**Kick-off: motorised linear table, 600 mm travel**

Builders of laboratory, optical and inspection machines need a ready-made axis that carries a fixture, a camera or a second axis. We will offer a motor-driven linear table: a carriage with a flat mounting face that runs along a fixed base.

**What it must do**
- Travel 600 mm at up to 880 mm/s. Carry 630 kg, centred; heavy loads may run slower.
- Push with 300 N all day and 882 N briefly, also when the force acts at the mounting face.
- Brake at 20 m/s² with 25 kg aboard.
- Return to a position within ±10 µm.
- If power fails at full speed with 25 kg aboard, stop at the end of the travel without metal striking metal.

**Where it goes**
- It lies level on a flat machine bed with M6 threads on a 50 mm grid. Some users clamp along the sides instead.
- Room: 1,250 mm long with the motor, 185 mm wide with everything on its sides, mounting face at most 80 mm above the bed.
- No more than 20 kg, so that two people can place it.
- Indoors, with some dust and chips: IP30, and no finger may reach a turning part.

**What it connects to**
- The motor face is NEMA 23, because customers change motors.
- Drive and stop circuit are in the customer's cabinet, with a 170 V bus. The controller wants a signal at each end of travel and one for home, at 24 V. No cable may move with the carriage.

**Business**
- 1,000 a year. This is a premium product: buyers pay for accuracy and long service, though not for ornament.
- We are a precision machine shop with hand assembly. The tooling budget covers a few simple tools, but no large casting die.
- Users must be able to grease it without taking it off the machine.

# The design

**What the numbers ask for**

Three loads matter. The payload is 630 kg, or 6,180 N. The thrust is 882 N at the mounting face. The third is a runaway at 880 mm/s. Braking at 20 m/s² takes 0.88² / (2 × 20) = 19.4 mm, so I need about 20 mm beyond the travel at each end before anything soft is touched.

A belt is the cheap drive for this speed. With a typical stiffness of 1 MN per unit strain, 600 mm of belt stretches 882 × 600 / 10⁶ = 0.5 mm. A 16 mm ball screw with a 13.6 mm root stretches 882 × 738 / (145 × 206,000) = 0.02 mm with the nut farthest from its thrust bearing. With ±10 µm to repeat, I take the screw.

The lead follows from whirling. A 10 mm lead needs 5,280 rpm, a 20 mm lead 2,640. The longest free piece between nut and far bearing is 718 mm within the travel, which gives about 15.1 × 10⁷ × 13.6 / 718² = 4,000 rpm. That rules out 10 mm. With no help from the nut, the 866 mm between bearings still gives about 2,740 rpm.

At 90% efficiency, 882 N takes 882 × 0.02 / (2π × 0.9) = 3.12 N m. I allow 0.17 N m for drag. A size 23 servo with 1.28 N m lasting and 3.8 N m peak covers that, and leaves (1.28 − 0.17) × 2π × 0.9 / 0.02 = 314 N all day. A motor folded alongside would shorten the table, but 150 + 57 = 207 mm is too wide. It goes in line.

**Closing a body that the carriage must reach into**

Bellows fold to about a sixth of their length. For 656 mm from stop to stop they need 656 / 5 = 131 mm at each end, where I have 25 mm between carriage plate and body end. The table would grow to about 1,320 mm, which is too long. Instead, a fixed arched cover closes the middle, and two steel strips close the 16 mm slots beside it. All three pass through the carriage.

The base is an open channel in 6063-T6, 150 mm wide and 874 mm long. That length is 600 of travel, 184 between the ends of the carriage's feet, and 20 of overtravel plus a 25 mm bumper at each end. An extrusion die pays at this volume and gives T-slots and toe-clamp grooves for nothing. The underside, the rail seats and the ends are then milled, and the holes drilled.

Two size 15 rails stand 91 mm apart, with four low blocks 114 mm apart along the travel. Each block takes 6,180 / 4 = 1,545 N. Thrust at the top, 35 mm above the screw, adds 882 × 35 / (2 × 114) = 135 N. The blocks are rated at 7.8 kN.

The carriage is extruded in 6061-T6, with the strips' tunnels in its section. Its weak place is the 3 mm floor under each tunnel, which carries the load 8 mm sideways to the neck. Even if the load comes down on one side of the neck only, a simple cantilever sum, with the access holes taken off the length, gives 3,090 / 120 × 8 / (3² / 6) = 137 MPa. The alloy yields at about 240 MPa.

The strips must not scrape on aluminium. Acetal shoes in the tunnels' mouths lift them 4.8 mm, which is 0.8 mm above the tunnel floor. Felt pads in the moulded end caps press them down again, and magnets hold them along the slots. At a 40 mm bend radius, 0.15 mm strip sees 190,000 × 0.15 / 80 = 356 MPa, against a yield of about 965 MPa for hard 301 stainless. Each pass bends it both ways, so its fatigue life is still to be tested.

**Keeping the screw in line with the rails**

A preloaded nut dislikes being forced sideways. If dowels fixed both end blocks, every drilling error would go into the nut. So only the far block is located by its dowels. The nut has 0.25 mm of room all round in its steel bracket, and is locked with the carriage run up to that block. The motor-end block has 4.4 mm holes over 4 mm dowels. The screw centres it with the carriage at that end, and then its four screws are tightened.

A 7001 angular contact pair at the motor end takes thrust both ways, 882 N against 5.4 kN. A 6000 bearing at the far end slides in its bore, so the screw can lengthen as it warms. Both are sealed for life. A turned retainer clamps the outer rings; a spacer and locknut clamp the inner ones. The end blocks are milled from 6061 plate, since 1,000 a year does not pay for a casting die.

**The coupling and its window**

A bellows coupling rated at 4.5 N m joins screw and motor inside a milled mount. Its last clamp screw needs a key from above, so the mount has a 14 × 27 mm window, which a finger would enter. A screwed lid would add loose screws; a rubber plug pressed onto a floor in the window adds none. The floor keeps it 4.75 mm off the coupling.

**Stopping**

The moving parts count as 11 kg, with screw and rotor reckoned as sliding mass. With 25 kg aboard, the runaway energy is ½ × 36 × 0.88² = 13.9 J. A pair of polyurethane bumpers at 500 N/mm takes ½ × 500 × 8² = 16 J in 8 mm. After that the carriage's feet meet steel pins, with the caps still 2 mm clear of the mount.

**Wiring**

Three inductive switches sit in the side T-slot, tripped by a steel flag. Their leads run along the base's side to a junction box with one M12 plug. The motor has one socket for power and one for feedback. Nothing electrical rides on the carriage.

**Putting it together, and greasing it**

The first rail is screwed against its reference edge. The carriage, with blocks and bracket already tight, slides on and sets the second rail parallel; that rail is tightened through the open slot. Then come the screw, the end blocks, the cover, the shoes, the strips and the caps. The coupling and motor follow, the plug closes the window, and the flag goes on last. For greasing, the user unclamps the strips at one end, lifts them, and reaches rails and screw through the slots.

**Against the brief**

- Travel: met, 600 mm plus 20 mm to each bumper.
- Speed: 880 mm/s at 2,640 rpm by calculation; smooth running to be tested.
- Payload: met by calculation, 1,680 N on the worst block with thrust at the mounting face added. Each 100 mm that the load's centre stands above the face adds about 390 N when 882 N speeds it up or brakes it. 630 kg must be held to about 350 mm/s, so that brake and bumpers can stop it. That leaves 1 J, 39.3 against 882 × 0.0275 + 16 = 40.3, so the bumpers' rate must be measured before this speed is released.
- Lasting thrust: 314 N if the drag stays within 0.17 N m; to be tested.
- Brief thrust: not shown yet. With the drive limited to 7.3 A the nut would give 882 N, and full drag can take about 48 N of that before the mounting face. The motor has torque in hand, so our instructions set the drive's limit at 7.8 A, which leaves (7.8 × 1.28 / 3 − 0.17) × 2π × 0.9 / 0.02 = 893 N. That is briefly more than the 7.5 A of the power socket's contacts, so their warming has to be tested. So has the thrust, since a screw with 88% efficiency would leave only 873 N and need 7.9 A. Contacts that run too warm call for a larger socket.
- Braking: met, 36 × 20 = 720 N of 882 N.
- Repeatability: to be tested. One encoder count is 20 / 4,000 = 5 µm. Each kelvin of warming in the screw adds up to 738 × 0.0115 = 8.5 µm, so a warm-up has to be laid down.
- Power failure: met by calculation, 13.9 J against 16 J; the bumpers' spring rate is to be tested.
- Length: met, 1,116 of 1,250 mm with the carriage against its far stop.
- Width: met, 166 of 185 mm over the junction box.
- Mounting face: met, 70 of 80 mm.
- Mass: about 17 kg estimated; to be weighed.
- IP30 and fingers: IP30 met by the size of the openings, fingers to be tested. The carriage plate runs 1 mm above the deck and the window is plugged. Beside the felt pads, plain caps would leave openings 3.9 mm high, and IP30 must keep out a 2.5 mm rod. Sills under the caps close these openings to 2 mm, and to 2 + 14 × tan 0.6° = 2.15 mm at their outer edge, where the mould's draft has raised them. They end level with the pads: the clamp screws' heads stand 3 mm above the deck, and pass under the caps' outer ends in the overtravel.
- Motor face: met for a NEMA 23 flange with M5 threads, since the screws go in from the mount's side. A motor with plain holes needs nuts behind its flange, and longer screws than the 20 mm ones drawn.
- Bed, signals, fixed cables and greasing in place: met, by M6 holes 50 × 100 mm apart, three 24 V switches on the base, and the open slots.
- Long service: at the usual 50 km rating the blocks last (7,800 / 1,680)³ × 50 = 5,000 km under full load. Buyers must say what they need.
- Price and tooling: not costed. Three extrusion dies and three moulds have to be quoted against the budget.

Some weak spots stay open. After a limit switch trips, 19.5 mm remain. A stop at 20 m/s² uses 19.4 of them, so the drive must brake at its full limit. Even at 882 N that takes 0.88² × 36 / (2 × 882) = 15.8 mm with 25 kg, and leaves about 4 ms for the drive to react. If switch and drive together take longer, the overtravel has to grow. The mount is level with the mounting face and the motor's sockets stand higher, so a load that overhangs the carriage plate by more than 37 mm toward the motor needs a riser. The M6 bolts go in from inside, with strips and cover off, and the cover only slides out endwise. Side clamps avoid that. I have yet to ask buyers about the riser, and about the 906 mm of free length that the cover needs. Either way the table needs an earth lead to the machine, since anodising insulates the bolts' seats, and the base still lacks a bare point for it.

design.py (build123d, millimetres) builds the pieces and their assembly, and ends with product, the parts list, where each made piece names the folder of its shop programs. Its other words: bodies: what moves as one, the first standing still; joins: how the copies of a body hold; joints: a tree, each at 0 in the pose drawn; stops: copies that meet at the end of a range; couples: gears, screws, belts and cables; cables: drawn only; order: each copy with the way it comes from, and how far; show: about six seconds of the product at work; bends: pressed aside as the other moves; in_place: wound, tied or threaded where it sits; carries: the load of its use; yearly: how many are made in a year; spec: the ratings, loads, sizes and flows of such a product; drives: what moves each axis; tools: tool points with their payload; unit: two parts of one bought reducer or screw. Part 1 of 2:

FILE: design.py
"""Ball screw table, 150 wide, 600 travel, with strip seals and an in-line size 23 servo motor.

x runs across the body, y along it toward the motor, z up."""
import math

from build123d import *


# ---- The table as a whole
WIDTH, HEIGHT = 150, 70
TRAVEL, OVERTRAVEL, LEAD = 600, 20, 20  # a stop from 880 mm/s at 20 m/s2 takes 19.4 of the overtravel
BASE_L = 874
END_T = 16
BODY_L = BASE_L + 2 * END_T
AXIS_Z = 35  # ball screw, motor and the cover's arch
DECK_Z = 55  # top of base, end blocks and the cover's edges
DECK_T = 4
GAP = 1  # between the carriage and what stands still
CARRIAGE_Y = 48  # from mid-travel
EDGE = WIDTH / 2

# ---- Standard screws: pitch, clearance hole, counterbore; ISO 4762 and ISO 7380 heads (diameter, height, key)
PITCH = {3: 0.5, 4: 0.7, 5: 0.8, 6: 1.0}
CLEAR = {3: 3.4, 4: 4.5, 5: 5.5, 6: 6.6}
COUNTERBORE = {3: 6.2, 4: 8, 5: 9.5, 6: 11}
CAP_HEAD = {2.5: (4.5, 2.5, 2), 3: (5.5, 3, 2.5), 4: (7, 4, 3), 5: (8.5, 5, 4)}
BUTTON_HEAD = {3: (5.7, 1.65, 2), 4: (7.6, 2.2, 2.5)}
DRILL_POINT = 140
MOUTH = 0.3  # chamfer on tapped and reamed holes
LEAD_IN = 0.5  # chamfer on seats and spigots
REAM_STOCK, REAM_ROOM = 0.2, 0.6  # a reamed hole is drilled so much smaller and deeper

# ---- Depths of the blind threads; their screws go in with medium thread lock
RAIL_THREAD, LOW_THREAD, TOP_THREAD, CLAMP_OUT_THREAD, CLAMP_IN_THREAD = 8, 11, 9, 9.5, 6
LID_THREAD, RETAINER_THREAD, MOUNT_THREAD, LOAD_THREAD, NUT_THREAD = 9, 9, 10.5, 9, 11.5

# ---- ISO 8734 dowels, pressed into one piece and sliding in the other
DOWEL_D, DOWEL_L, DOWEL_IN = 4, 12, 7
DOWEL_PRESS, DOWEL_SLIP = 3.98, 4.02  # under-size and over-size reamers
DOWEL_LOOSE = 4.4  # drilled: the dowels only bring the motor end block near its place, and the ball screw centres it

# ---- Size 15 profile rails and blocks of the low series, 24 high
RAIL_X, RAIL_Z = 45.5, 18
RAIL_L, RAIL_W, RAIL_H, RAIL_WAIST = 870, 15, 12.5, 11
RAIL_PITCH, RAIL_HOLES, RAIL_SINK = 60, 15, 5.3
PLUG_D, PLUG_T, PLUG_PRESS = 7.5, 1.1, 0.1
BLOCK_Y, BLOCK_SQUARE = 57, 26
BLOCK_W, BLOCK_H, BLOCK_UNDER, BLOCK_L, BLOCK_STEEL_L, BLOCK_THREAD = 34, 24, 4.5, 56.8, 39.8, 6
RETURN_D, RETURN_HOLES = 4.5, [(13, 8.5), (13, 14.5)]  # the balls run back through these
NIPPLE_Z = 18.5
BLOCK_TOP = RAIL_Z + BLOCK_H
ALIGN_ROOM = 0.3  # the second rail stands off its edge, so that the carriage can set it parallel to the first

# ---- Base
SLOT_W = 16  # the two slots that the carriage reaches through
FLOOR_T, OUTER_FLOOR_T, WALL_T, WALL_BOSS_T = 10, 14, 8.5, 11.5
SHOULDER_W, SHOULDER_H = 3, 3  # reference edges of the rails
SLOPE_W, SLOPE_H = 8, 3  # along the top edges
TOE_Z, TOE_H, TOE_DEEP = 4.5, 5.5, 4  # toe clamp groove
TEE_Z, TEE_MOUTH, TEE_LIP, TEE_H, TEE_DEEP = 44, 4.3, 1.6, 7.4, 4.4  # T-slot for 7 mm slot nuts
MAGNET_W, MAGNET_T = 4, 1.5
FIX_X, FIX_PITCH, FIX_ROWS, FIX_SINK = 25, 100, 9, 6.5  # M6 mounting holes
LOW_SCREW, LOW_GRIP = (50, 8), 10.5  # M5 through the end blocks
TOP_SCREW, TOP_GRIP = (67, 46.5), 7  # M4 through the end blocks
END_DOWEL, END_DOWEL_DEEP = (62, 7), DOWEL_L - DOWEL_IN + 1
CORNER_R = 0.5  # least radius of the extrusions

# ---- Centre cover, strips and clamps
ARCH_R, ARCH_T, ARCH_BLEND = 28.5, 3, 8
COVER_X = RAIL_X - SLOT_W / 2
STRIP_W, STRIP_T, STRIP_BEND_R = 25, 0.15, 40
CLAMP_L, CLAMP_W, CLAMP_T, CLAMP_PITCH = 39, 9, 1.2, 30
CLAMP_LINE = END_T - CLAMP_W / 2  # from an end block's inner face
CLAMP_Y = BASE_L / 2 + CLAMP_LINE
PIN_D, PIN_L, PIN_PRESS, PIN_HOLE = 3, 8, 2.98, 3.2
PIN_IN = PIN_L - CLAMP_T - STRIP_T

# ---- Carriage
CARRIAGE_L = 200
PLATE_Z = DECK_Z + GAP
NECK_W = 13
FOOT_L, FOOT_IN, FOOT_OUT, FOOT_T, FLANGE_T, LIP_H = 184, 26, 62, 7.5, 3.5, 2  # the feet's ends meet the bumpers
TUNNEL_W, TUNNEL_H, TUNNEL_Z, TUNNEL_R = 29, 4.5, 59, 2  # the strips run through these
LOAD_HOLES = [(69, 25), (69, 85), (66, 55), (23.5, 85), (25, 12.5)]  # M6, in each quarter of the top; blind, so that no screw reaches cover or base
TOP_DOWEL_D, TOP_DOWEL_Y, TOP_DOWEL_DEEP = 5, 25, 4.5  # blind as well
SIDE_HOLES, SIDE_Z, SIDE_THREAD = (-65, -15, 0, 15, 65), 64.5, 6  # M3, for flag and encoder head
ACCESS_D, TOP_PLUG_D, TOP_PLUG_T, TOP_PLUG_SEAT = 7.5, 9.5, 2.2, 3.2  # holes over the block screws, and the plugs that close them

# ---- Acetal shoes in the tunnels' mouths: the strips slide on these, and touch the carriage nowhere
SHOE_SEAT_L, SHOE_PLAY, SHOE_RAMP_L, SHOE_WALL, SHOE_CHEEK_H, SHOE_DRAFT = 25, 0.15, 20, 1.35, 6.2, 1
SHOE_POCKET, SHOE_POCKET_PITCH = (7, 8, 1.6), 8.6  # cored underneath: width, length, depth
SCAR_W, SCAR_H, SCAR_DEEP = 10, 6, 0.6  # room in the back of each seat for the scar of the shoe's gate
SHOE_SEAT_Y = CARRIAGE_L / 2 - SHOE_SEAT_L
SHOE_Y = SHOE_SEAT_Y + SHOE_PLAY
SHOE_WEAR = 0.8  # the crests stand so far above the tunnels' floors
STRIP_CREST, RAMP_ANGLE = 80, 9
STRIP_LIFT = TUNNEL_Z + SHOE_WEAR - DECK_Z
STRIP_FOOT = STRIP_CREST + STRIP_LIFT / math.tan(math.radians(RAMP_ANGLE))

# ---- End caps and their pads
CAP_L, CAP_IN, CAP_INSET, CAP_R = 35, 19, 0.2, 2
CAP_SCREWS, CAP_SCREW_Z, CAP_WEB, CAP_THREAD = (24.3, 68.5), 64.3, 3, 8
CAP_UNDER_Z, CAP_WALL, CAP_DRAFT = 58.9, 2.2, 0.6
BRIDGE_T, BRIDGE_L = 2.6, 3
PAD_W, PAD_T, PAD_Y = 5, 5, 11.5  # the felt is drawn free, and is squeezed 1.1 by the strip
SILL_Z, SILL_L, SILL_PLAY = DECK_Z + 2, PAD_Y + PAD_W / 2, 0.3  # beside the pads, against a 2.5 mm rod; farther out the caps must clear the clamp screws

# ---- Ball screw 16 x 20, its DIN 69051 nut and the nut's bracket
SCREW_D, SCREW_STARTS, GROOVE_DEEP, GROOVE_ANGLE = 16, 2, 1.2, 56
DRIVE_D, DRIVE_L = 8, 15
HOLDING_KEY = 5  # in the far end, to hold the screw against the locknut
NUT_D, NUT_L, NUT_FLANGE_D, NUT_FLANGE_T, NUT_FLATS, NUT_PCD = 28, 45, 48, 10, 40, 38
NUT_ANGLES, NUT_PORT_ANGLE = (0, 45, 135, 180, 225, 315), -22.5  # DIN 69051-5 hole pattern 1, and its M6 grease port
NUT_KEY_WAY = 5.5  # holes in the far block, under its cover plate, for a straight 4 mm driver to the nut screws
BRACKET_L, BRACKET_BORE, BRACKET_WING_X, BRACKET_WING_T = 30, 28.5, 37, 13
BRACKET_X, BRACKET_BOTTOM, BRACKET_TOP, BRACKET_CHAMFER = 24, 14, 53, 7
BRACKET_SCREW, BRACKET_ROOM = (32, 9.5), 34
MILL_R = 5.5  # inside corners that a 10 mm cutter leaves

# ---- Screw bearings (bore, outside, width) and their seats
# The journals are ground to j5 and the rings' bores lie 0 to 0.008 under size: 0.005 tight on average, which keeps the pair's preload and the far bearing's clearance
JOURNAL_OVER, RING_UNDER = 0.003, 0.007  # both are drawn near their tight limit
THRUST = (12, 28, 8)
RADIAL = (10, 26, 8)  # 6000-2RZ
SEAL_INSET, SEAL_T, SEAL_GAP = 0.4, 0.8, 0.15  # the seals on both sides of each bearing
BOSS_D, BOSS_L, WEB_T = 48, 16, 3
RECESS_D, RECESS_DEEP = 23, 1  # web and retainer touch the outer rings only
SHOULDER_Y = 2  # of both seats, from the end blocks' inner faces
RETAINER_T, RETAINER_SPIGOT, RETAINER_PCD = 6, 2.7, 38
RETAINER_ANGLES = (45, 135, 225, 315)
SPACER_D, SPACER_L, COLLAR_L = 17, 5, 10  # the screw's collar has the spacer's diameter
GAP_SEAL_D = SPACER_D + 0.5  # web and retainer close round spacer and collar, and keep chips off the bearings' seals
LOCKNUT_D, LOCKNUT_L, LOCKNUT_SLOT = 22, 5.4, (3, 1.8)  # M12 x 1, slotted as KM1
THRUST_Y = BASE_L / 2 + SHOULDER_Y - 2 * THRUST[2]
RADIAL_Y = -BASE_L / 2 - SHOULDER_Y
LOCKNUT_Y = BASE_L / 2 + SHOULDER_Y + SPACER_L
DRIVE_Y = BODY_L / 2
CIRCLIP_T, CIRCLIP_GROOVE, CIRCLIP_SLOT = 1, 9.6, 1.1  # DIN 471 10 x 1
CIRCLIP_LUG, CIRCLIP_B, CIRCLIP_HOLE, CIRCLIP_WIDE, CIRCLIP_GAP = 3.3, 1.8, 1.5, 3, 2.4

# ---- End blocks, bumpers and the far block's cover plate
HUMP_R, SEAT_PLAY = ARCH_R - ARCH_T - 0.2, 0.2
END_Z = 0.5  # the end blocks stand clear of the machine bed, so that only the base's milled underside bears on it
# A pair of bumpers (500 N/mm) gives 8 and takes 16 J; then the feet meet the steel pins, with caps and pads still 2 clear
BUMPER_D, BUMPER_BORE, BUMPER_STROKE, BUMPER_Z = 14, 5.7, 8, 46
BUMPER_L = (BASE_L - TRAVEL - FOOT_L) / 2 - OVERTRAVEL
STOP_PIN_D, STOP_PIN_L, STOP_PIN_PRESS = 6, 24, 5.98
STOP_PIN_IN = STOP_PIN_L - BUMPER_L + BUMPER_STROKE
LID_W, LID_Z, LID_T, LID_SCREW_X = 76, 11, 2.5, 31

# ---- Motor mount and coupling
MOUNT_W, MOUNT_L, MOUNT_Z, MOUNT_R = 82, 47, 2, 2
RELIEF_L, RELIEF_Z, NECK_R = 12, 50, 24  # the end caps run in here, with room for the bumpers to give
WINDOW_W, WINDOW_L, WINDOW_Y = 14, 27, 29
WINDOW_FLOOR_Z, KEY_WAY_W, KEY_WAY_L = 56, 11, 14  # the floor keeps the plug off the coupling, and has a way for the 3 mm key
KEY_WAY = ((KEY_WAY_W - WINDOW_W) / 2, WINDOW_Y + (WINDOW_L - WINDOW_W - KEY_WAY_L + KEY_WAY_W) / 2)  # at the motor's end, flush with the wall on the clamp screw's side
REGISTER_D, SPIGOT_PLAY, SPIGOT_L, MOUNT_BORE = 40, 0.03, 3, 36
REGISTER_DEEP = END_T - SHOULDER_Y - WEB_T
MOUNT_SCREWS, MOUNT_GRIP = [(34.5, 13), (34.5, 37)], 11
MOTOR_GRIP = 12  # the motor screws go in from the mount's side, since the rear housing stands on their axes
COUPLING_D, COUPLING_L, HUB_L, BELLOWS_D, BELLOWS_FOLDS = 32.5, 41.5, 13, 29, 5
HUB_SCREW_X, HUB_SCREW_Z, HUB_SEAT, HUB_SLIT, COUPLING_TURN = 10.5, 5, 3.5, 1.2, 23
COUPLING_Y = DRIVE_Y + 1

# ---- Rubber plug, 70 Shore A, sunk in the mount's window: it guards the coupling, and comes out with pliers
WINDOW_PLUG_T, WINDOW_PLUG_PRESS, WINDOW_PLUG_NOSE, WINDOW_PLUG_TAPER = 5, 0.8, 2.5, 20
TAB_L, TAB_W, TAB_H, TAB_DRAFT = 8, 3, 4, 1

# ---- Servo motor: NEMA 23 face; z runs from the face to the rear
MOTOR_Y = BODY_L / 2 + MOUNT_L
MOTOR_SQUARE, MOTOR_L, MOTOR_R = 57.2, 152, 3
PILOT_D, PILOT_L, BOLT_SQUARE, BOLT_D = 38.1, 1.6, 47.15, 5  # ordered with the flange's holes tapped M5
PILOT_BORE, PILOT_DEEP = PILOT_D + SPIGOT_PLAY, PILOT_L + 1
SHAFT_D, SHAFT_L = 9.525, 20.8
MOTOR_FLANGE_T, REAR_Z, REAR_LID_T = 8, 120, 2
FLUTE, RIB_LINES, RIB_GROOVE = 9.8, (9, 14.5), (3, 1.5)
SOCKET_X, SOCKET_PLATE_T, SOCKET_THREAD = 14, 7, 6
SOCKET_D, SOCKET_H, SOCKET_HOLE, SOCKET_FLANGE, SOCKET_FLANGE_T, SOCKET_SQUARE = 19, 18, 15, 26.2, 1.5, 20.6  # MS3112, shell size 12, without its bayonet pins
SOCKET_Z = (REAR_Z + MOTOR_L) / 2
DUST_CAP_D, DUST_CAP_RIM, DUST_CAP_H = 22, 26, 20
STATOR_D, STATOR_BORE, STATOR_Z, STATOR_L = 48, 41, 26, 76
WINDING_BORE, END_TURNS, ROTOR_D, ROTOR_HUB_D, POLES = 30, 7, 28.6, 16, 4
FRONT_BEARING_Z, REAR_BEARING_Z, BELL_L, BELL_BORE, BULKHEAD_Z, REAR_ROOM = 4, 114, 8, 21, 125, 50
ENCODER_D, ENCODER_SHAFT_D, ENCODER_Z, BOARD_Z, BOARD_D, BOARD_T = 22, 6, 131, 134, 32, 1.6
LEAD_WAY, LEAD_WAY_D = (-13, 14), 7  # through the bulkhead

FLAG_L, FLAG_T, FLAG_R, FLAG_TOP, FLAG_STEP_Z, FLAG_OUT, FLAG_BOTTOM = 50, 1.5, 1.5, 68.5, 58.5, 8.2, 31
FLAG_SCREW_Y, FLAG_CORNER, FLAG_ANGLE = SIDE_HOLES[3], 2, 45
SWITCH_L, SWITCH_T, SWITCH_H, SWITCH_PITCH, EAR_T, EAR_H = 28, 7, 10, 18, 2.5, 8
LIMIT_TRIP = 0.5  # past the end of travel, which leaves 19.5 to brake in before the bumpers; they slide in the T-slot to be set
LIMIT_Y = (TRAVEL + FLAG_L) / 2 + LIMIT_TRIP
HOME_Y = 260
BOX_Y, BOX_L, BOX_T, BOX_H, BOX_INPUTS = 401, 44, 16, 24, (35, 26.5, 19.5)
BOX_PLUG_X = 9.5  # off the base, so that the cable's nut turns freely
CLIP_YS, CLIP_W, CLIP_T, CLIP_REACH, SWITCH_CABLE_D = (-260, -30, 200), 8, 1.2, 9, 3
SWITCH_CABLE_X = EDGE + CLIP_T + SWITCH_CABLE_D / 2
TEE_NUT = (8, 7, 2.2)  # length, width, flange

UP = (Align.CENTER, Align.CENTER, Align.MIN)
DOWN = (Align.CENTER, Align.CENTER, Align.MAX)
STANDING = (Align.CENTER, Align.MIN)


# ---- Patterns
def paired(*points):
    """Each (x, other) on both sides of the centre plane."""
    return [(side * x, other) for x, other in points for side in (-1, 1)]


def quartered(*points):
    """Each (x, y) in all four quarters."""
    return [(x, end * y) for x, y in paired(*points) for end in (-1, 1)]


def row(pitch, count):
    return [pitch * (k - (count - 1) / 2) for k in range(count)]


def bolt_circle(diameter, angles, height=0):
    return [(diameter / 2 * math.cos(math.radians(a)), height + diameter / 2 * math.sin(math.radians(a))) for a in angles]


RAIL_SCREWS = paired(*[(RAIL_X, y) for y in row(RAIL_PITCH, RAIL_HOLES)])
FIX_HOLES = paired(*[(FIX_X, y) for y in row(FIX_PITCH, FIX_ROWS)])
FIX_THREADS = paired(*[(FIX_X, y) for y in row(FIX_PITCH, FIX_ROWS - 1)])
BLOCK_SCREWS = quartered(*[(RAIL_X + x, BLOCK_Y + y) for x in row(BLOCK_SQUARE, 2) for y in row(BLOCK_SQUARE, 2)])
BRACKET_DOWELS = paired((BRACKET_SCREW[0], 0))
NUT_SCREWS = bolt_circle(NUT_PCD, NUT_ANGLES, AXIS_Z)
RETAINER_SCREWS = bolt_circle(RETAINER_PCD, RETAINER_ANGLES, AXIS_Z)
MOTOR_SCREWS = paired(*[(BOLT_SQUARE / 2, AXIS_Z + z) for z in row(BOLT_SQUARE, 2)])
CAP_HOLES = paired(*[(x, CAP_SCREW_Z) for x in CAP_SCREWS])
CLAMP_IN_X, CLAMP_OUT_X = (RAIL_X + x for x in row(CLAMP_PITCH, 2))
SOCKET_SCREWS = paired(*[(SOCKET_X + x, y) for x in row(SOCKET_SQUARE, 2) for y in row(SOCKET_SQUARE, 2)])
SLOT_SCREWS = [y + step for y in (-LIMIT_Y, HOME_Y, LIMIT_Y, BOX_Y) for step in row(SWITCH_PITCH, 2)]


# ---- Planes, outlines and holes that several pieces share
def across(y, way=1):
    """The plane square to the travel at y, with its normal along way x Y and its own y upward."""
    return Plane(origin=(0, y, 0), x_dir=(-way, 0, 0), z_dir=(0, way, 0))


def beside(x, way=1):
    """The upright plane along the travel at x, with its normal along way x X and its own y upward."""
    return Plane(origin=(x, 0, 0), x_dir=(0, way, 0), z_dir=(way, 0, 0))


def underneath(z):
    """The level plane at z, with its normal downward."""
    return Plane(origin=(0, 0, z), x_dir=(1, 0, 0), z_dir=(0, 0, -1))


def symmetric(half):
    return half + [(-x, *rest) for x, *rest in reversed(half)]


def rounded(corners, radius=0):
    """A polygon; a corner's third number is its radius, in place of the common one."""
    radii = {c[:2]: c[2] if len(c) > 2 else radius for c in corners}
    with BuildSketch() as shape:
        Polygon(*radii, align=None)
        for r in sorted(set(radii.values()) - {0}):
            fillet([v for v in shape.vertices() if any(q == r and math.dist(p, (v.X, v.Y)) < 1e-6 for p, q in radii.items())], r)
    return shape.sketch


def arched(radius, level, half_width, bottom, blend):
    """A slab from bottom to level, with a hump about the screw's axis blended into its top."""
    with BuildSketch() as shape:
        with Locations((0, AXIS_Z)):
            Circle(radius)
        with Locations((0, level)):
            Rectangle(2 * half_width, radius + AXIS_Z, align=STANDING, mode=Mode.INTERSECT)
        with Locations((0, bottom)):
            Rectangle(2 * half_width, level - bottom, align=STANDING)
        fillet([v for v in shape.vertices() if abs(v.Y - level) < 1e-6 and abs(v.X) < half_width - 1e-6], blend)
    return shape.sketch


def turned(profile):
    """A solid of revolution about z from its (radius, z) corners."""
    with BuildPart() as solid:
        with BuildSketch(Plane.XZ):
            Polygon(*profile, align=None)
        revolve(axis=Axis.Z)
    return solid.part


def point_length(d):
    return d / 2 / math.tan(math.radians(DRILL_POINT / 2))


def drill_depth(d, thread):
    return thread + 3 * PITCH[d]


def tapped(d, thread, through=False):
    """Cuts a tapped hole, with its chamfer and the tap drill's end, at each of the current locations."""
    core, deep = d - PITCH[d], drill_depth(d, thread)
    end = [(0, -thread)] if through else [(core / 2, -thread), (core / 2, -deep), (0, -deep - point_length(core))]
    add(turned([(0, 0), (d / 2 + MOUTH, 0), (d / 2, -MOUTH), (d / 2, -thread), *end]), mode=Mode.SUBTRACT)


def reamed(d, deep, room=REAM_ROOM):
    """Cuts a blind dowel hole, with its chamfer and the drill's end, at each of the current locations."""
    core, end = round(d - REAM_STOCK, 1), deep + room
    below = [(core / 2, -end)] if room else []
    add(turned([(0, 0), (d / 2 + MOUTH, 0), (d / 2, -MOUTH), (d / 2, -deep), (core / 2, -deep), *below, (0, -end - point_length(core))]), mode=Mode.SUBTRACT)


def pin_seat(d, deep):
    """Cuts a reamed hole with a flat floor for its pin to stand on, at each of the current locations."""
    core, land = round(d - REAM_STOCK, 1), deep - REAM_ROOM
    add(turned([(0, 0), (d / 2 + MOUTH, 0), (d / 2, -MOUTH), (d / 2, -land), (core / 2, -land), (core / 2, -deep), (0, -deep)]), mode=Mode.SUBTRACT)


def bored(d, deep, lead_in=MOUTH):
    """Cuts a through or flat-bottomed seat with its lead-in at each of the current locations."""
    add(turned([(0, 0), (d / 2 + lead_in, 0), (d / 2, -lead_in), (d / 2, -deep), (0, -deep)]), mode=Mode.SUBTRACT)


def counterbored(d, sink, through):
    """Cuts the hole for a socket cap screw at each of the current locations."""
    Cylinder(COUNTERBORE[d] / 2, sink, align=DOWN, mode=Mode.SUBTRACT)
    Cylinder(CLEAR[d] / 2, through, align=DOWN, mode=Mode.SUBTRACT)


# ---- Extrusions
def base_section():
    rail_in, rail_out = RAIL_X - RAIL_W / 2, RAIL_X + RAIL_W / 2
    lip, wall, boss, step = RAIL_X + SLOT_W / 2, EDGE - WALL_T, EDGE - WALL_BOSS_T, WALL_BOSS_T - WALL_T
    tee, tee_floor, shoulder = EDGE - TEE_LIP, EDGE - TEE_DEEP, RAIL_Z + SHOULDER_H
    return rounded(symmetric([
        (EDGE, 0, 0), (EDGE, TOE_Z), (EDGE - TOE_DEEP, TOE_Z), (EDGE - TOE_DEEP, TOE_Z + TOE_H - 2), (EDGE, TOE_Z + TOE_H),  # toe clamp groove
        (EDGE, TEE_Z - TEE_MOUTH / 2), (tee, TEE_Z - TEE_MOUTH / 2), (tee, TEE_Z - TEE_H / 2), (tee_floor, TEE_Z - TEE_H / 2),  # T-slot
        (tee_floor, TEE_Z + TEE_H / 2), (tee, TEE_Z + TEE_H / 2), (tee, TEE_Z + TEE_MOUTH / 2), (EDGE, TEE_Z + TEE_MOUTH / 2),
        (EDGE, DECK_Z - SLOPE_H, 1.5), (EDGE - SLOPE_W, DECK_Z, 4),
        (lip + MAGNET_W, DECK_Z, 0), (lip + MAGNET_W, DECK_Z - MAGNET_T, 0), (lip, DECK_Z - MAGNET_T), (lip, DECK_Z - DECK_T),  # lip, with the magnet's rebate
        (boss, DECK_Z - DECK_T), (boss, BLOCK_TOP - step, 2), (wall, BLOCK_TOP - 2 * step, 2), (wall, OUTER_FLOOR_T, 3),
        (rail_out + 2, OUTER_FLOOR_T, 2), (rail_out, RAIL_Z, 0), (rail_in, RAIL_Z, 0),  # rail seat
        (rail_in, shoulder, 0), (rail_in - SHOULDER_W, shoulder), (rail_in - SHOULDER_W - 2, FLOOR_T, 2),
    ]), CORNER_R)


def make_base():
    with BuildPart() as base:
        with BuildSketch(across(0, -1)):
            add(base_section())
            with Locations((RAIL_X - RAIL_W / 2, RAIL_Z)):
                Rectangle(2 * ALIGN_ROOM, SHOULDER_H, align=STANDING, mode=Mode.SUBTRACT)
        extrude(amount=BASE_L / 2, both=True)
        with Locations(Plane.XY.offset(RAIL_Z)), Locations(*RAIL_SCREWS):
            tapped(4, RAIL_THREAD)
        with Locations(Plane.XY.offset(FLOOR_T)), Locations(*FIX_HOLES):
            counterbored(6, FIX_SINK, FLOOR_T)
        with Locations(underneath(0)), Locations(*FIX_THREADS):
            tapped(6, FLOOR_T, through=True)
        with Locations(across(BASE_L / 2), across(-BASE_L / 2, -1)):
            with Locations(*paired(LOW_SCREW)):
                tapped(5, LOW_THREAD)
            with Locations(*paired(TOP_SCREW)):
                tapped(4, TOP_THREAD)
            with Locations(*paired(END_DOWEL)):
                reamed(DOWEL_PRESS, DOWEL_IN + 1, room=0)
    return base.part


def cover_section():
    under = DECK_Z - DECK_T
    with BuildSketch() as section:
        add(arched(ARCH_R, DECK_Z, COVER_X, under, ARCH_BLEND))
        add(arched(ARCH_R - ARCH_T, under, COVER_X + 1, 0, ARCH_BLEND), mode=Mode.SUBTRACT)
        with Locations(*paired((COVER_X, DECK_Z))):
            Rectangle(2 * MAGNET_W, 2 * MAGNET_T, mode=Mode.SUBTRACT)  # rebates for the magnets
        fillet([v for v in section.vertices() if abs(abs(v.X) - COVER_X) < 1e-6], CORNER_R)
    return section.sketch


def make_centre_cover():
    with BuildPart() as cover:
        with BuildSketch(across(0, -1)):
            add(cover_section())
        extrude(amount=BODY_L / 2, both=True)
        with Locations(Plane.XY.offset(DECK_Z)), Locations(*quartered((CLAMP_IN_X, CLAMP_Y))):
            Hole(CLEAR[3] / 2)
    return cover.part


def carriage_section():
    neck_in, neck_out, block_in = RAIL_X - NECK_W / 2, RAIL_X + NECK_W / 2, RAIL_X - BLOCK_W / 2
    with BuildSketch() as section:
        add(rounded(symmetric([
            (neck_in, PLATE_Z), (neck_in, BLOCK_TOP + FOOT_T), (FOOT_IN, BLOCK_TOP + FOOT_T),
            (FOOT_IN, BLOCK_TOP - LIP_H), (block_in, BLOCK_TOP - LIP_H, 0), (block_in, BLOCK_TOP, 0),  # the blocks' reference edge
            (FOOT_OUT, BLOCK_TOP, 0), (FOOT_OUT, BLOCK_TOP + FLANGE_T), (neck_out, BLOCK_TOP + FLANGE_T), (neck_out, PLATE_Z),
            (EDGE, PLATE_Z), (EDGE, HEIGHT, 0),
        ]), CORNER_R))
        add(arched(ARCH_R + GAP, PLATE_Z, FOOT_IN - 1, PLATE_Z - 1, ARCH_BLEND - GAP), mode=Mode.SUBTRACT)  # passage for the cover
        with Locations(*paired((RAIL_X, TUNNEL_Z))):
            RectangleRounded(TUNNEL_W, TUNNEL_H, TUNNEL_R, align=STANDING, mode=Mode.SUBTRACT)
    return section.sketch


def make_carriage():
    with BuildPart() as carriage:
        with BuildSketch(across(0, -1)):
            add(carriage_section())
        extrude(amount=CARRIAGE_L / 2, both=True)
        chamfer(carriage.edges().group_by(Axis.Z)[-1], MOUTH)
        with Locations((0, 0, BLOCK_TOP)):
            Box(2 * RAIL_X, BRACKET_ROOM, LIP_H, align=DOWN, mode=Mode.SUBTRACT)  # seat of the nut bracket
        with Locations(across(FOOT_L / 2), across(-FOOT_L / 2, -1)):  # room for the bumpers
            Box(WIDTH, 2 * PLATE_Z, CARRIAGE_L - FOOT_L, align=UP, mode=Mode.SUBTRACT)
        with BuildSketch(across(SHOE_SEAT_Y), across(-SHOE_SEAT_Y, -1)):  # the tunnels' floors give way to the shoes, which stand on the necks
            with Locations(*paired((RAIL_X, PLATE_Z - GAP))):
                Rectangle(TUNNEL_W, TUNNEL_Z + TUNNEL_R - PLATE_Z + GAP, align=STANDING)
                Rectangle(NECK_W, GAP, align=STANDING, mode=Mode.SUBTRACT)
        extrude(amount=SHOE_SEAT_L, mode=Mode.SUBTRACT)
        with BuildSketch(across(SHOE_SEAT_Y, -1), across(-SHOE_SEAT_Y)):
            with Locations(*paired((RAIL_X, PLATE_Z))):
                SlotOverall(SCAR_W, SCAR_H, align=STANDING)
        extrude(amount=SCAR_DEEP, mode=Mode.SUBTRACT)
        with Locations(Plane.XY.offset(HEIGHT)):
            with Locations(*quartered(*LOAD_HOLES)):
                tapped(6, LOAD_THREAD)
            with Locations((0, -TOP_DOWEL_Y), (0, TOP_DOWEL_Y)):
                pin_seat(TOP_DOWEL_D, TOP_DOWEL_DEEP)
            with Locations(*BLOCK_SCREWS):  # the block screws go down through the plate, to the feet
                bored(TOP_PLUG_D, TOP_PLUG_SEAT)
                Hole(ACCESS_D / 2, HEIGHT - BLOCK_TOP - FLANGE_T)
                Hole(CLEAR[4] / 2)
        with Locations(underneath(BLOCK_TOP)):
            with Locations(*quartered(BRACKET_SCREW)):
                tapped(5, FOOT_T, through=True)
            with Locations(*BRACKET_DOWELS):
                bored(DOWEL_PRESS, FOOT_T)
        with Locations(across(CARRIAGE_L / 2), across(-CARRIAGE_L / 2, -1)), Locations(*CAP_HOLES):
            tapped(3, CAP_THREAD)
        with Locations(beside(EDGE), beside(-EDGE, -1)), Locations(*[(y, SIDE_Z) for y in SIDE_HOLES]):
            tapped(3, SIDE_THREAD)
    return carriage.part


# ---- Milled pieces
def end_outline():
    """The end blocks from the face: the hump carries the cover, the shoulders carry the strips."""
    seat_x, under = COVER_X + SEAT_PLAY, DECK_Z - DECK_T
    with BuildSketch() as outline:
        add(rounded(symmetric([(EDGE, END_Z, 1), (EDGE, DECK_Z - SLOPE_H, 1.5), (EDGE - SLOPE_W, DECK_Z, 4), (seat_x, DECK_Z), (seat_x, under)])))
        add(arched(HUMP_R, under, seat_x, END_Z, MILL_R))
    return outline.sketch


def end_blank():
    """What both end blocks have. The inner face lies at y = 0, the outer one at END_T."""
    with BuildPart() as block:
        with BuildSketch(across(0)):
            add(end_outline())
        extrude(amount=END_T)
        with Locations(across(END_T)):
            with Locations(*paired(LOW_SCREW)):
                counterbored(5, END_T - LOW_GRIP, END_T)
            with Locations(*paired(TOP_SCREW)):
                counterbored(4, END_T - TOP_GRIP, END_T)
        with Locations(across(0, -1)), Locations(*paired((RAIL_X, BUMPER_Z))):
            pin_seat(STOP_PIN_PRESS, STOP_PIN_IN)
        with Locations(Plane.XY.offset(DECK_Z)):
            with Locations(*paired((CLAMP_OUT_X, CLAMP_LINE))):
                tapped(3, CLAMP_OUT_THREAD)
            with Locations(*paired((RAIL_X, CLAMP_LINE))):
                reamed(PIN_PRESS, PIN_IN + 1)
        with Locations(Plane.XY.offset(DECK_Z - DECK_T)), Locations(*paired((CLAMP_IN_X, CLAMP_LINE))):
            tapped(3, CLAMP_IN_THREAD)
    return block.part


def make_far_end_block():
    with BuildPart() as block:
        add(end_blank())
        with Locations(across(0, -1)):
            with Locations((0, AXIS_Z)):
                bored(RADIAL[1], END_T, LEAD_IN)  # the 6000 bearing floats in this bore
            with Locations(*NUT_SCREWS):
                Hole(NUT_KEY_WAY / 2)
            with Locations(*paired(END_DOWEL)):
                reamed(DOWEL_SLIP, END_DOWEL_DEEP)
        with Locations(across(END_T)), Locations(*paired((LID_SCREW_X, AXIS_Z))):
            tapped(4, LID_THREAD)
    return block.part


def make_motor_end_block():
    with BuildPart() as block:
        add(end_blank())
        with Locations(across(0, -1)), Locations(*paired(END_DOWEL)):
            bored(DOWEL_LOOSE, END_DOWEL_DEEP)
        with BuildSketch(across(0, -1)):
            with Locations((0, AXIS_Z)):
                Circle(BOSS_D / 2)
        extrude(amount=BOSS_L)
        with Locations(across(-BOSS_L, -1)):
            with Locations((0, AXIS_Z)):
                bored(THRUST[1], BOSS_L + SHOULDER_Y, LEAD_IN)  # seat of the 7001 pair
                Hole(RECESS_D / 2, BOSS_L + SHOULDER_Y + RECESS_DEEP)
                Hole(GAP_SEAL_D / 2)
            with Locations(*RETAINER_SCREWS):
                tapped(4, RETAINER_THREAD)
        with Locations(across(END_T)):
            with Locations((0, AXIS_Z)):
                bored(REGISTER_D, REGISTER_DEEP, LEAD_IN)  # room for the locknut, and the mount's register
            with Locations(*paired(*MOUNT_SCREWS)):
                tapped(5, MOUNT_THREAD)
    return block.part


def mount_outline():
    return rounded(symmetric([(MOUNT_W / 2, MOUNT_Z), (MOUNT_W / 2, HEIGHT)]), MOUNT_R)


def make_motor_mount():
    """The face on the end block lies at y = 0."""
    with BuildPart() as mount:
        with BuildSketch(across(0)):
            add(mount_outline())
        extrude(amount=MOUNT_L)
        with BuildSketch(across(0)):
            with Locations((0, RELIEF_Z)):
                Rectangle(WIDTH, HEIGHT, align=STANDING)
            add(arched(NECK_R, RELIEF_Z, EDGE, 0, MILL_R), mode=Mode.SUBTRACT)
        extrude(amount=RELIEF_L, mode=Mode.SUBTRACT)
        with BuildSketch(across(0, -1)):
            with Locations((0, AXIS_Z)):
                Circle((REGISTER_D - SPIGOT_PLAY) / 2)
        extrude(amount=SPIGOT_L)
        chamfer(mount.edges().group_by(Axis.Y)[0], LEAD_IN)
        with Locations(across(MOUNT_L)):
            with Locations((0, AXIS_Z)):
                Hole(MOUNT_BORE / 2)
                bored(PILOT_BORE, PILOT_DEEP, LEAD_IN)  # NEMA 23 pilot
            with Locations(*paired(*MOUNT_SCREWS)):
                counterbored(5, MOUNT_L - MOUNT_GRIP, MOUNT_L)
        with Locations(across(0, -1)), Locations(*MOTOR_SCREWS):  # NEMA 23 bolt square
            counterbored(5, MOUNT_L - MOTOR_GRIP, MOUNT_L)
        with BuildSketch(Plane.XY.offset(HEIGHT)):  # with the plug out, the key reaches the coupling's clamp screw through here
            with Locations((0, WINDOW_Y)):
                SlotOverall(WINDOW_L, WINDOW_W, rotation=90)
        extrude(amount=WINDOW_FLOOR_Z - HEIGHT, mode=Mode.SUBTRACT)
        with BuildSketch(Plane.XY.offset(WINDOW_FLOOR_Z)):
            with Locations(KEY_WAY):
                SlotOverall(KEY_WAY_L, KEY_WAY_W, rotation=90)
        extrude(amount=AXIS_Z - WINDOW_FLOOR_Z, mode=Mode.SUBTRACT)
    return mount.part


def bracket_outline():
    wing_z, waist = BLOCK_TOP - BRACKET_WING_T, BRACKET_SCREW[0] - CAP_HEAD[5][0] / 2 - MILL_R - 0.25
    return rounded(symmetric([
        (waist, BRACKET_BOTTOM, 4), (waist, wing_z, MILL_R), (BRACKET_WING_X, wing_z, CORNER_R), (BRACKET_WING_X, BLOCK_TOP), (BRACKET_X, BLOCK_TOP),
        (BRACKET_X, BRACKET_TOP - BRACKET_CHAMFER + 1), (BRACKET_X - BRACKET_CHAMFER - 1, BRACKET_TOP),
    ]))


def make_nut_bracket():
    with BuildPart() as bracket:
        with BuildSketch(across(0)):
            add(bracket_outline())
        extrude(amount=BRACKET_L / 2, both=True)
        with Locations(across(-BRACKET_L / 2, -1)):
            with Locations((0, AXIS_Z)):
                bored(BRACKET_BORE, BRACKET_L, LEAD_IN)  # the nut is aligned in this bore, then locked
            with Locations(*NUT_SCREWS):
                tapped(5, NUT_THREAD)
        with Locations(Plane.XY.offset(BLOCK_TOP)):
            with Locations(*quartered(BRACKET_SCREW)):
                Hole(CLEAR[5] / 2)
            with Locations(*BRACKET_DOWELS):
                bored(DOWEL_SLIP, BRACKET_WING_T)
    return bracket.part


# ---- Turned pieces, along z
RETAINER_SPIGOT_D = THRUST[1] - 0.1
SPACER_BORE = THRUST[0] + 0.05


def make_bearing_retainer():
    """The spigot presses the outer rings; the flange stands 0.7 off the boss, more than the pair's width can fall short."""
    top, spigot, bore, rim = RETAINER_T + RETAINER_SPIGOT, RETAINER_SPIGOT_D / 2, GAP_SEAL_D / 2, BOSS_D / 2
    with BuildPart() as retainer:
        with BuildSketch(Plane.XZ):
            Polygon((bore, 0), (rim - LEAD_IN, 0), (rim, LEAD_IN), (rim, RETAINER_T - LEAD_IN), (rim - LEAD_IN, RETAINER_T), (spigot, RETAINER_T),
                    (spigot, top - LEAD_IN), (spigot - LEAD_IN, top), (RECESS_D / 2, top), (RECESS_D / 2, top - RECESS_DEEP),
                    (bore + MOUTH, top - RECESS_DEEP), (bore, top - RECESS_DEEP - MOUTH), align=None)
        revolve(axis=Axis.Z)
        with Locations(*bolt_circle(RETAINER_PCD, RETAINER_ANGLES)):
            Hole(CLEAR[4] / 2)
    return retainer.part


def make_bearing_spacer():
    with BuildPart() as spacer:
        Cylinder(SPACER_D / 2, SPACER_L, align=UP)
        Hole(SPACER_BORE / 2)
        chamfer(spacer.edges().filter_by(GeomType.CIRCLE), MOUTH)
    return spacer.part


# ---- Sheet pieces
def lid_outline():
    with BuildSketch() as outline:
        add(arched(HUMP_R, DECK_Z - DECK_T, LID_W / 2, LID_Z, MILL_R))
        fillet([v for v in outline.vertices() if abs(abs(v.X) - LID_W / 2) < 1e-6], 2)
        with Locations(*paired((LID_SCREW_X, AXIS_Z))):
            Circle(CLEAR[4] / 2, mode=Mode.SUBTRACT)
    return outline.sketch


def make_bearing_cover_plate():
    with BuildPart() as plate:
        extrude(lid_outline(), LID_T)
    return plate.part


def make_strip_clamp():
    # A spring, drawn flat: its screws draw the ends down by the strip's thickness, onto cover and end block
    with BuildPart() as clamp:
        with BuildSketch():
            RectangleRounded(CLAMP_L, CLAMP_W, 1)
            Circle(PIN_HOLE / 2, mode=Mode.SUBTRACT)
            with GridLocations(CLAMP_PITCH, 0, 2, 1):
                Circle(CLEAR[3] / 2, mode=Mode.SUBTRACT)
        extrude(amount=CLAMP_T)
    return clamp.part


def make_seal_strip():
    """Flat when free. It is drawn as it lies, sprung over the carriage's shoes; the wave travels with the carriage."""
    wave = [(-STRIP_FOOT, 0), (-STRIP_CREST, STRIP_LIFT), (STRIP_CREST, STRIP_LIFT), (STRIP_FOOT, 0)]
    path = [(-BODY_L / 2, 0), *[(CARRIAGE_Y + y, z) for y, z in wave], (BODY_L / 2, 0)]
    with BuildPart() as strip:
        with BuildLine(Plane.YZ) as middle:
            FilletPolyline(*[(y, z + STRIP_T / 2) for y, z in path], radius=STRIP_BEND_R)
        with BuildSketch(across(-BODY_L / 2)):
            Rectangle(STRIP_W, STRIP_T, align=STANDING)
        sweep(path=middle.line)
        with Locations((0, -CLAMP_Y), (0, CLAMP_Y)):
            Hole(PIN_HOLE / 2)
    return strip.part


def make_strip_pad():
    with BuildPart() as pad:
        Box(STRIP_W, PAD_W, PAD_T, align=UP)
    return pad.part


def make_sensor_flag():
    """The face on the carriage's side lies at x = 0."""
    angle = math.radians(FLAG_ANGLE)
    knee, shift = FLAG_STEP_Z - FLAG_OUT / math.tan(angle), FLAG_T * math.tan(angle / 2)
    with BuildPart() as flag:
        with BuildSketch(Plane.XZ):
            add(rounded([(0, FLAG_TOP), (0, FLAG_STEP_Z, FLAG_R + FLAG_T), (FLAG_OUT, knee, FLAG_R), (FLAG_OUT, FLAG_BOTTOM), (FLAG_OUT + FLAG_T, FLAG_BOTTOM),
                         (FLAG_OUT + FLAG_T, knee + shift, FLAG_R + FLAG_T), (FLAG_T, FLAG_STEP_Z + shift, FLAG_R), (FLAG_T, FLAG_TOP)]))
        extrude(amount=FLAG_L / 2, both=True)
        tips = flag.edges().filter_by(Axis.X).group_by(Axis.Z)
        fillet(tips[0] + tips[-1], FLAG_CORNER)
        with Locations(beside(FLAG_T)), Locations(*paired((FLAG_SCREW_Y, SIDE_Z))):
            Hole(CLEAR[3] / 2)
    return flag.part


# ---- Moulded end cap; the face on the carriage lies at y = 0, and the mould opens along y
def cap_pockets():
    """What the core forms: a pocket in each block, and the four screw holes."""
    wall = COUNTERBORE[3] / 2 + CAP_WALL
    low, high = CAP_UNDER_Z + CAP_WALL + 0.3, HEIGHT - CAP_INSET - CAP_WALL - 0.3
    with BuildPart() as pockets:
        with BuildSketch(across(0)):
            with Locations(*paired((sum(CAP_SCREWS) / 2, (low + high) / 2))):
                RectangleRounded(CAP_SCREWS[1] - CAP_SCREWS[0] - 2 * wall, high - low, 1)
        extrude(amount=CAP_L - CAP_WALL, taper=CAP_DRAFT)
        with Locations(across(0)), Locations(*CAP_HOLES):
            Cone(CLEAR[3] / 2 + 0.05, CLEAR[3] / 2, CAP_WEB, align=UP)
    return pockets.part


def cap_body():
    """What the cavity forms: a block over each strip, with a channel that clears the strip clamp, and the bridge over the cover."""
    out, top, bottom = EDGE - CAP_INSET, HEIGHT - CAP_INSET, PLATE_Z + CAP_INSET
    channel = RAIL_X - CLAMP_L / 2 - 0.7
    deep = CAP_L - CAP_WEB
    with BuildPart() as body:
        with BuildSketch(across(0)):
            add(rounded([(CAP_IN, top, CAP_R), (CAP_IN, CAP_UNDER_Z + 1, CAP_R), (channel - CAP_WALL, bottom), (channel, bottom), (channel, CAP_UNDER_Z),
                         (out - 2.5 * CAP_WALL, CAP_UNDER_Z), (out - 1.5 * CAP_WALL, bottom), (out, bottom), (out, top, CAP_R)], 1))
        extrude(amount=CAP_L, taper=CAP_DRAFT)
        fillet(body.edges().group_by(Axis.Y)[-1], CORNER_R)
        pad_side = STRIP_W / 2 + SILL_PLAY
        with BuildSketch(across(0)):  # sills on both sides of the pad, rooted in the channel's walls
            for near, far in ((channel - CAP_WALL / 2, RAIL_X - pad_side), (RAIL_X + pad_side, out - 1.5 * CAP_WALL)):
                with Locations(((near + far) / 2, SILL_Z)):
                    Rectangle(far - near, CAP_UNDER_Z + 1 - SILL_Z, align=STANDING)
        extrude(amount=SILL_L, taper=CAP_DRAFT)
        mirror(about=Plane.YZ)
        with BuildSketch(across(0)):
            with Locations((0, AXIS_Z)):
                Circle(ARCH_R + GAP + BRIDGE_T)
                Circle(ARCH_R + GAP, mode=Mode.SUBTRACT)
            with Locations((0, PLATE_Z + 1)):
                Rectangle(2 * channel, HEIGHT, align=STANDING, mode=Mode.INTERSECT)
        extrude(amount=BRIDGE_L, taper=2 * CAP_DRAFT)
        with Locations(across(CAP_WEB)), Locations(*CAP_HOLES):
            Cone(COUNTERBORE[3] / 2 - 0.1, COUNTERBORE[3] / 2 - 0.1 + deep * math.tan(math.radians(CAP_DRAFT)), deep, align=UP, mode=Mode.SUBTRACT)
    return body.part


def make_end_cap():
    with BuildPart() as cap:
        add(cap_body())
        add(cap_pockets(), mode=Mode.SUBTRACT)
    return cap.part


# ---- Moulded strip shoe; its underside lies at z = 0, its back at y = 0, and the mould opens along z
def shoe_body():
    """What the cavity forms: a round-crested ramp between two cheeks, which the tunnel holds down and the end cap holds in."""
    width, length, high = TUNNEL_W - 2 * SHOE_PLAY, SHOE_SEAT_L - 2 * SHOE_PLAY, DECK_Z + STRIP_LIFT - PLATE_Z
    crest, lean = STRIP_CREST - SHOE_Y, math.tan(math.radians(SHOE_DRAFT))
    nose = high - (SHOE_RAMP_L - crest) * math.tan(math.radians(RAMP_ANGLE))
    with BuildPart() as body:
        with BuildSketch(Plane.YZ):
            add(rounded([(0, 0), (SHOE_RAMP_L + nose * lean, 0), (SHOE_RAMP_L, nose, CORNER_R), (crest, high, STRIP_BEND_R - STRIP_T / 2), (high * lean, high, 0.8)]))
        extrude(amount=(width - SHOE_WALL) / 2, both=True)
        with BuildSketch():
            with GridLocations(width - SHOE_WALL, 0, 2, 1):
                Rectangle(SHOE_WALL, length, align=STANDING)
        extrude(amount=SHOE_CHEEK_H, taper=SHOE_DRAFT)
    return body.part


def shoe_pockets():
    """What the core forms: three pockets that keep the wall under the crest even."""
    width, length, deep = SHOE_POCKET
    with BuildPart() as pockets:
        with BuildSketch():
            with Locations(*[(x, SHOE_WALL + length / 2) for x in row(SHOE_POCKET_PITCH, 3)]):
                RectangleRounded(width, length, 1)
        extrude(amount=deep, taper=2 * SHOE_DRAFT)
        fillet(pockets.edges().group_by(Axis.Z)[-1], CORNER_R)
    return pockets.part


def make_strip_shoe():
    with BuildPart() as shoe:
        add(shoe_body())
        add(shoe_pockets(), mode=Mode.SUBTRACT)
    return shoe.part


# ---- Moulded window plug; its top face lies at z = 0, and the mould opens along z
def make_window_plug():
    """Drawn free: the window squeezes the straight band, and the rubber bulges toward the tapered nose."""
    with BuildPart() as plug:
        with BuildSketch():
            SlotOverall(WINDOW_L + WINDOW_PLUG_PRESS, WINDOW_W + WINDOW_PLUG_PRESS, rotation=90)
        extrude(amount=WINDOW_PLUG_NOSE - WINDOW_PLUG_T)
        extrude(plug.faces().sort_by(Axis.Z)[0], amount=WINDOW_PLUG_NOSE, taper=WINDOW_PLUG_TAPER)
        with BuildSketch():  # tab for the pliers, which open along the window
            SlotOverall(TAB_L, TAB_W)
        extrude(amount=TAB_H, taper=TAB_DRAFT)
        root = plug.faces().filter_by(Plane.XY).sort_by(Axis.Z)[1].inner_wires()[0]
        fillet(root.edges() + plug.edges().group_by(Axis.Z)[-1], CORNER_R)
    return plug.part


# ---- Bought: screws, pins and small parts, along z
def make_screw(d, length, button=False):
    head, high, key = (BUTTON_HEAD if button else CAP_HEAD)[d]
    crown = [(head / 2, 0.15 * high), (0.42 * head, 0.6 * high), (0.24 * head, high)] if button else [(head / 2, 0.9 * high), (0.45 * head, high)]
    with BuildPart() as screw:
        add(turned([(0, -length), (0.38 * d, -length), (d / 2, 0.12 * d - length), (d / 2, 0), (head / 2, 0), *crown, (0, high)]))
        with BuildSketch(Plane.XY.offset(high)):
            RegularPolygon(key / 2, 6, major_radius=False)
        extrude(amount=-0.55 * high, mode=Mode.SUBTRACT)
    return screw.part


def make_pin(d, length):
    with BuildPart() as pin:
        Cylinder(d / 2, length, align=UP)
        chamfer(pin.edges().filter_by(GeomType.CIRCLE), min(d / 10, length / 5))
    return pin.part


def make_bumper():
    with BuildPart() as bumper:
        Cylinder(BUMPER_D / 2, BUMPER_L, align=UP)
        Hole(BUMPER_BORE / 2)
        chamfer(bumper.edges().filter_by(GeomType.CIRCLE), LEAD_IN)
    return bumper.part


def make_magnet_strip(length):
    with BuildPart() as magnet:
        Box(MAGNET_W, length, MAGNET_T, align=DOWN)
    return magnet.part


def ball_track(bore, outside):
    """Pitch radius and radius of a bearing's balls."""
    return (bore + outside) / 4, (outside - bore) / 7


def make_outer_ring(bore, outside, width):
    """With its two seals, which run just clear of the inner ring and keep its grease in for life."""
    track, ball = ball_track(bore, outside)
    with BuildPart() as ring:
        Cylinder(outside / 2, width, align=UP)
        chamfer(ring.edges().filter_by(GeomType.CIRCLE), MOUTH)
        Hole(track + 0.6 * ball)
        with Locations((0, 0, width / 2)):
            Torus(track, ball + 0.03, mode=Mode.SUBTRACT)
        with BuildSketch(Plane.XY.offset(SEAL_INSET), Plane.XY.offset(width - SEAL_INSET - SEAL_T)):
            Circle(track + ball)
            Circle(track - 0.7 * ball + SEAL_GAP, mode=Mode.SUBTRACT)
        extrude(amount=SEAL_T)
    return ring.part


def make_inner_ring(bore, outside, width):
    """With its balls."""
    track, ball = ball_track(bore, outside)
    with BuildPart() as ring:
        Cylinder(track - 0.7 * ball, width, align=UP)
        Hole((bore - RING_UNDER) / 2)
        with Locations((0, 0, width / 2)), PolarLocations(track, 9):
            Sphere(ball)
    return ring.part


def make_locknut():
    with BuildPart() as nut:
        Cylinder(LOCKNUT_D / 2, LOCKNUT_L, align=UP)
        chamfer(nut.edges().filter_by(GeomType.CIRCLE), LEAD_IN)
        with PolarLocations(LOCKNUT_D / 2, 4):
            Box(2 * LOCKNUT_SLOT[1], LOCKNUT_SLOT[0], LOCKNUT_L, align=UP, mode=Mode.SUBTRACT)
        Hole(THRUST[0] / 2)
    return nut.part

def make_circlip():
    inner, lug = CIRCLIP_GROOVE / 2, CIRCLIP_GAP / 2 + CIRCLIP_WIDE / 2
    with BuildPart() as ring:
        with BuildSketch():
            with Locations((0, 0.2 * CIRCLIP_B)):
                Circle(inner + 0.8 * CIRCLIP_B)
            with Locations(*paired((lug, -0.6 * inner))):
                Rectangle(CIRCLIP_WIDE, inner + CIRCLIP_LUG, align=(Align.CENTER, Align.MAX))
            Circle(inner + CIRCLIP_LUG, mode=Mode.INTERSECT)
            Circle(inner, mode=Mode.SUBTRACT)
            Rectangle(CIRCLIP_GAP, inner + 2 * CIRCLIP_LUG, align=(Align.CENTER, Align.MAX), mode=Mode.SUBTRACT)
            with Locations(*paired((lug, -math.sqrt((inner + CIRCLIP_LUG - CIRCLIP_HOLE) ** 2 - lug**2)))):
                Circle(CIRCLIP_HOLE / 2, mode=Mode.SUBTRACT)
        extrude(amount=CIRCLIP_T)
    return ring.part


# ---- Bought: guides; the rail's underside lies at z = 0
def rail_section(play=0):
    w, n, h = RAIL_W / 2 + play, RAIL_WAIST / 2 + play, RAIL_H
    return rounded(symmetric([(w, -play), (w, 0.45 * h), (n, 0.58 * h), (n, 0.68 * h), (w, 0.8 * h), (w, 0.95 * h + play), (w - 0.05 * h, h + play)]))


def make_rail():
    with BuildPart() as rail:
        with BuildSketch(across(0)):
            add(rail_section())
        extrude(amount=RAIL_L / 2, both=True)
        with Locations((0, 0, RAIL_H)), GridLocations(0, RAIL_PITCH, 1, RAIL_HOLES):
            CounterBoreHole(CLEAR[4] / 2, PLUG_D / 2, RAIL_SINK)
    return rail.part


def make_guide_block():
    with BuildPart() as block:
        with BuildSketch(across(0)):
            add(rounded(symmetric([(BLOCK_W / 2, BLOCK_UNDER), (BLOCK_W / 2, BLOCK_H)]), CORNER_R))
            add(rail_section(0.05), mode=Mode.SUBTRACT)
            with Locations(*paired(*RETURN_HOLES)):
                Circle(RETURN_D / 2, mode=Mode.SUBTRACT)
        extrude(amount=BLOCK_STEEL_L / 2, both=True)
        with Locations((0, 0, BLOCK_H)), GridLocations(BLOCK_SQUARE, BLOCK_SQUARE, 2, 2):
            Cylinder(2, BLOCK_THREAD, align=DOWN, mode=Mode.SUBTRACT)
    return block.part


def make_ball_return():
    """The plastic end of a guide block, with its return tubes, end seal and grease nipple."""
    seal = 2
    with BuildPart() as end:
        for inset, length in ((0.5, BLOCK_L / 2 - seal), (1, BLOCK_L / 2)):
            with BuildSketch(across(BLOCK_STEEL_L / 2)):
                add(rounded(symmetric([(BLOCK_W / 2 - inset, BLOCK_UNDER), (BLOCK_W / 2 - inset, BLOCK_H - 2 * inset)]), 1))
                add(rail_section(0.1), mode=Mode.SUBTRACT)
            extrude(amount=length - BLOCK_STEEL_L / 2)
        with Locations(across(BLOCK_STEEL_L / 2)), Locations(*paired(*RETURN_HOLES)):
            Cylinder(RETURN_D / 2, 6, align=DOWN)
        with Locations(across(BLOCK_L / 2)), Locations((0, NIPPLE_Z)):
            add(turned([(0, 0), (2.5, 0), (2.5, 1.5), (1.2, 2), (1.8, 3.2), (1, 4.5), (0, 4.5)]))
    return end.part


# ---- Bought: ball screw, nut and coupling, along z toward the motor
def make_ball_screw():
    r, far = SCREW_D / 2, RADIAL_Y - RADIAL[2]
    first, last, tip = RADIAL_Y + LEAD / 5, THRUST_Y - COLLAR_L, DRIVE_Y + DRIVE_L
    length, root, j, k = last - first, r - GROOVE_DEEP - 0.1, (THRUST[0] + JOURNAL_OVER) / 2, (RADIAL[0] + JOURNAL_OVER) / 2
    seat_end, m12 = THRUST_Y + 2 * THRUST[2], THRUST[0] / 2
    with BuildSketch() as section:
        with BuildLine():
            for start in range(0, 360, 360 // SCREW_STARTS):
                a, b, c = bolt_circle(SCREW_D, (start - GROOVE_ANGLE / 2, start + GROOVE_ANGLE / 2, start + 360 / SCREW_STARTS - GROOVE_ANGLE / 2))
                ThreePointArc(a, bolt_circle(SCREW_D - 2 * GROOVE_DEEP, [start])[0], b)
                RadiusArc(b, c, -r)
        make_face()
    thread = Solid.extrude_linear_with_rotation(section.face(), (0, 0, 0), (0, 0, length), 360 * length / LEAD)
    with BuildPart() as screw:
        add(turned([(0, far - 3), (k - LEAD_IN, far - 3), (k, far - 3 + LEAD_IN), (k, far - CIRCLIP_SLOT), (CIRCLIP_GROOVE / 2, far - CIRCLIP_SLOT), (CIRCLIP_GROOVE / 2, far),
                    (k, far), (k, RADIAL_Y), (root, RADIAL_Y), (root, first), (0, first)]))
        with BuildSketch(Plane.XY.offset(far - 3)):
            RegularPolygon(HOLDING_KEY / 2, 6, major_radius=False)
        extrude(amount=HOLDING_KEY, mode=Mode.SUBTRACT)
        with Locations((0, 0, first)):
            add(thread)
        add(turned([(0, last), (SPACER_D / 2, last), (SPACER_D / 2, THRUST_Y), (j, THRUST_Y), (j, seat_end), (m12, seat_end), (m12, DRIVE_Y - LEAD_IN),
                    (m12 - LEAD_IN, DRIVE_Y), (DRIVE_D / 2, DRIVE_Y), (DRIVE_D / 2, tip - LEAD_IN), (DRIVE_D / 2 - LEAD_IN, tip), (0, tip)]))
    return screw.part


def make_ball_nut():
    """The flange's seating face lies at z = 0."""
    with BuildPart() as nut:
        Cylinder(NUT_FLANGE_D / 2, NUT_FLANGE_T, align=DOWN)
        Box(NUT_FLANGE_D, NUT_FLATS, NUT_FLANGE_T, align=DOWN, mode=Mode.INTERSECT)
        with Locations(*bolt_circle(NUT_PCD, NUT_ANGLES)):
            Hole(CLEAR[5] / 2)
        Cylinder(NUT_D / 2, NUT_L - NUT_FLANGE_T, align=UP)
        chamfer(nut.edges().group_by(Axis.Z)[-1], 0.8)
        Hole(SCREW_D / 2 + 0.1)  # balls and returns left out
        with Locations((0, 0, -NUT_FLANGE_T), (0, 0, NUT_L - NUT_FLANGE_T)):
            Cylinder((SCREW_D + NUT_D) / 4, 2, mode=Mode.SUBTRACT)  # the wipers' seats
        with Locations(Rot(0, 0, NUT_PORT_ANGLE) * Location((NUT_FLANGE_D / 2, 0, -NUT_FLANGE_T / 2), (0, 90, 0))):  # the grease port, shut by its maker's plug
            Cylinder(3, 1, align=DOWN, mode=Mode.SUBTRACT)
            Cylinder(1.5, 3, align=DOWN, mode=Mode.SUBTRACT)
    return nut.part


HUB_SCREW_ZS = (HUB_SCREW_Z, COUPLING_L - HUB_SCREW_Z)


def make_coupling():
    fold, r = (COUPLING_L - 2 * HUB_L) / BELLOWS_FOLDS, BELLOWS_D / 2
    folds = [(radius, HUB_L + fold * (k + part)) for k in range(BELLOWS_FOLDS) for radius, part in ((r - 3.5, 0), (r, 0.35), (r, 0.65))] + [(r - 3.5, COUPLING_L - HUB_L)]
    with BuildPart() as coupling:
        with Locations((0, 0, 0), (0, 0, COUPLING_L - HUB_L)):
            Cylinder(COUPLING_D / 2, HUB_L, align=UP)
        chamfer(coupling.edges().filter_by(GeomType.CIRCLE), LEAD_IN)
        add(turned(folds + [(radius - 1, z) for radius, z in reversed(folds)]))
        Cylinder(DRIVE_D / 2, HUB_L, align=UP, mode=Mode.SUBTRACT)
        with Locations((0, 0, COUPLING_L)):
            Cylinder(SHAFT_D / 2, HUB_L, align=DOWN, mode=Mode.SUBTRACT)
        for z, way in zip(HUB_SCREW_ZS, (1, -1)):
            with Locations((0, 0, z)):
                Box(COUPLING_D, HUB_SLIT, 2 * HUB_SCREW_Z, align=(Align.MIN, Align.CENTER, Align.CENTER), mode=Mode.SUBTRACT)
            with Locations((0, 0, z + way * HUB_SCREW_Z)):
                Box(COUPLING_D, COUPLING_D, 0.8, align=(Align.MIN, Align.MIN, Align.CENTER), mode=Mode.SUBTRACT)
            with Locations(Location((HUB_SCREW_X, HUB_SEAT, z), (-90, 0, 0))):
                Cylinder(PLUG_D / 2, COUPLING_D, align=UP, mode=Mode.SUBTRACT)
                Cylinder(CLEAR[4] / 2, HUB_SEAT, align=DOWN, mode=Mode.SUBTRACT)
                Cylinder(2, COUPLING_D, align=DOWN, mode=Mode.SUBTRACT)
    return coupling.part
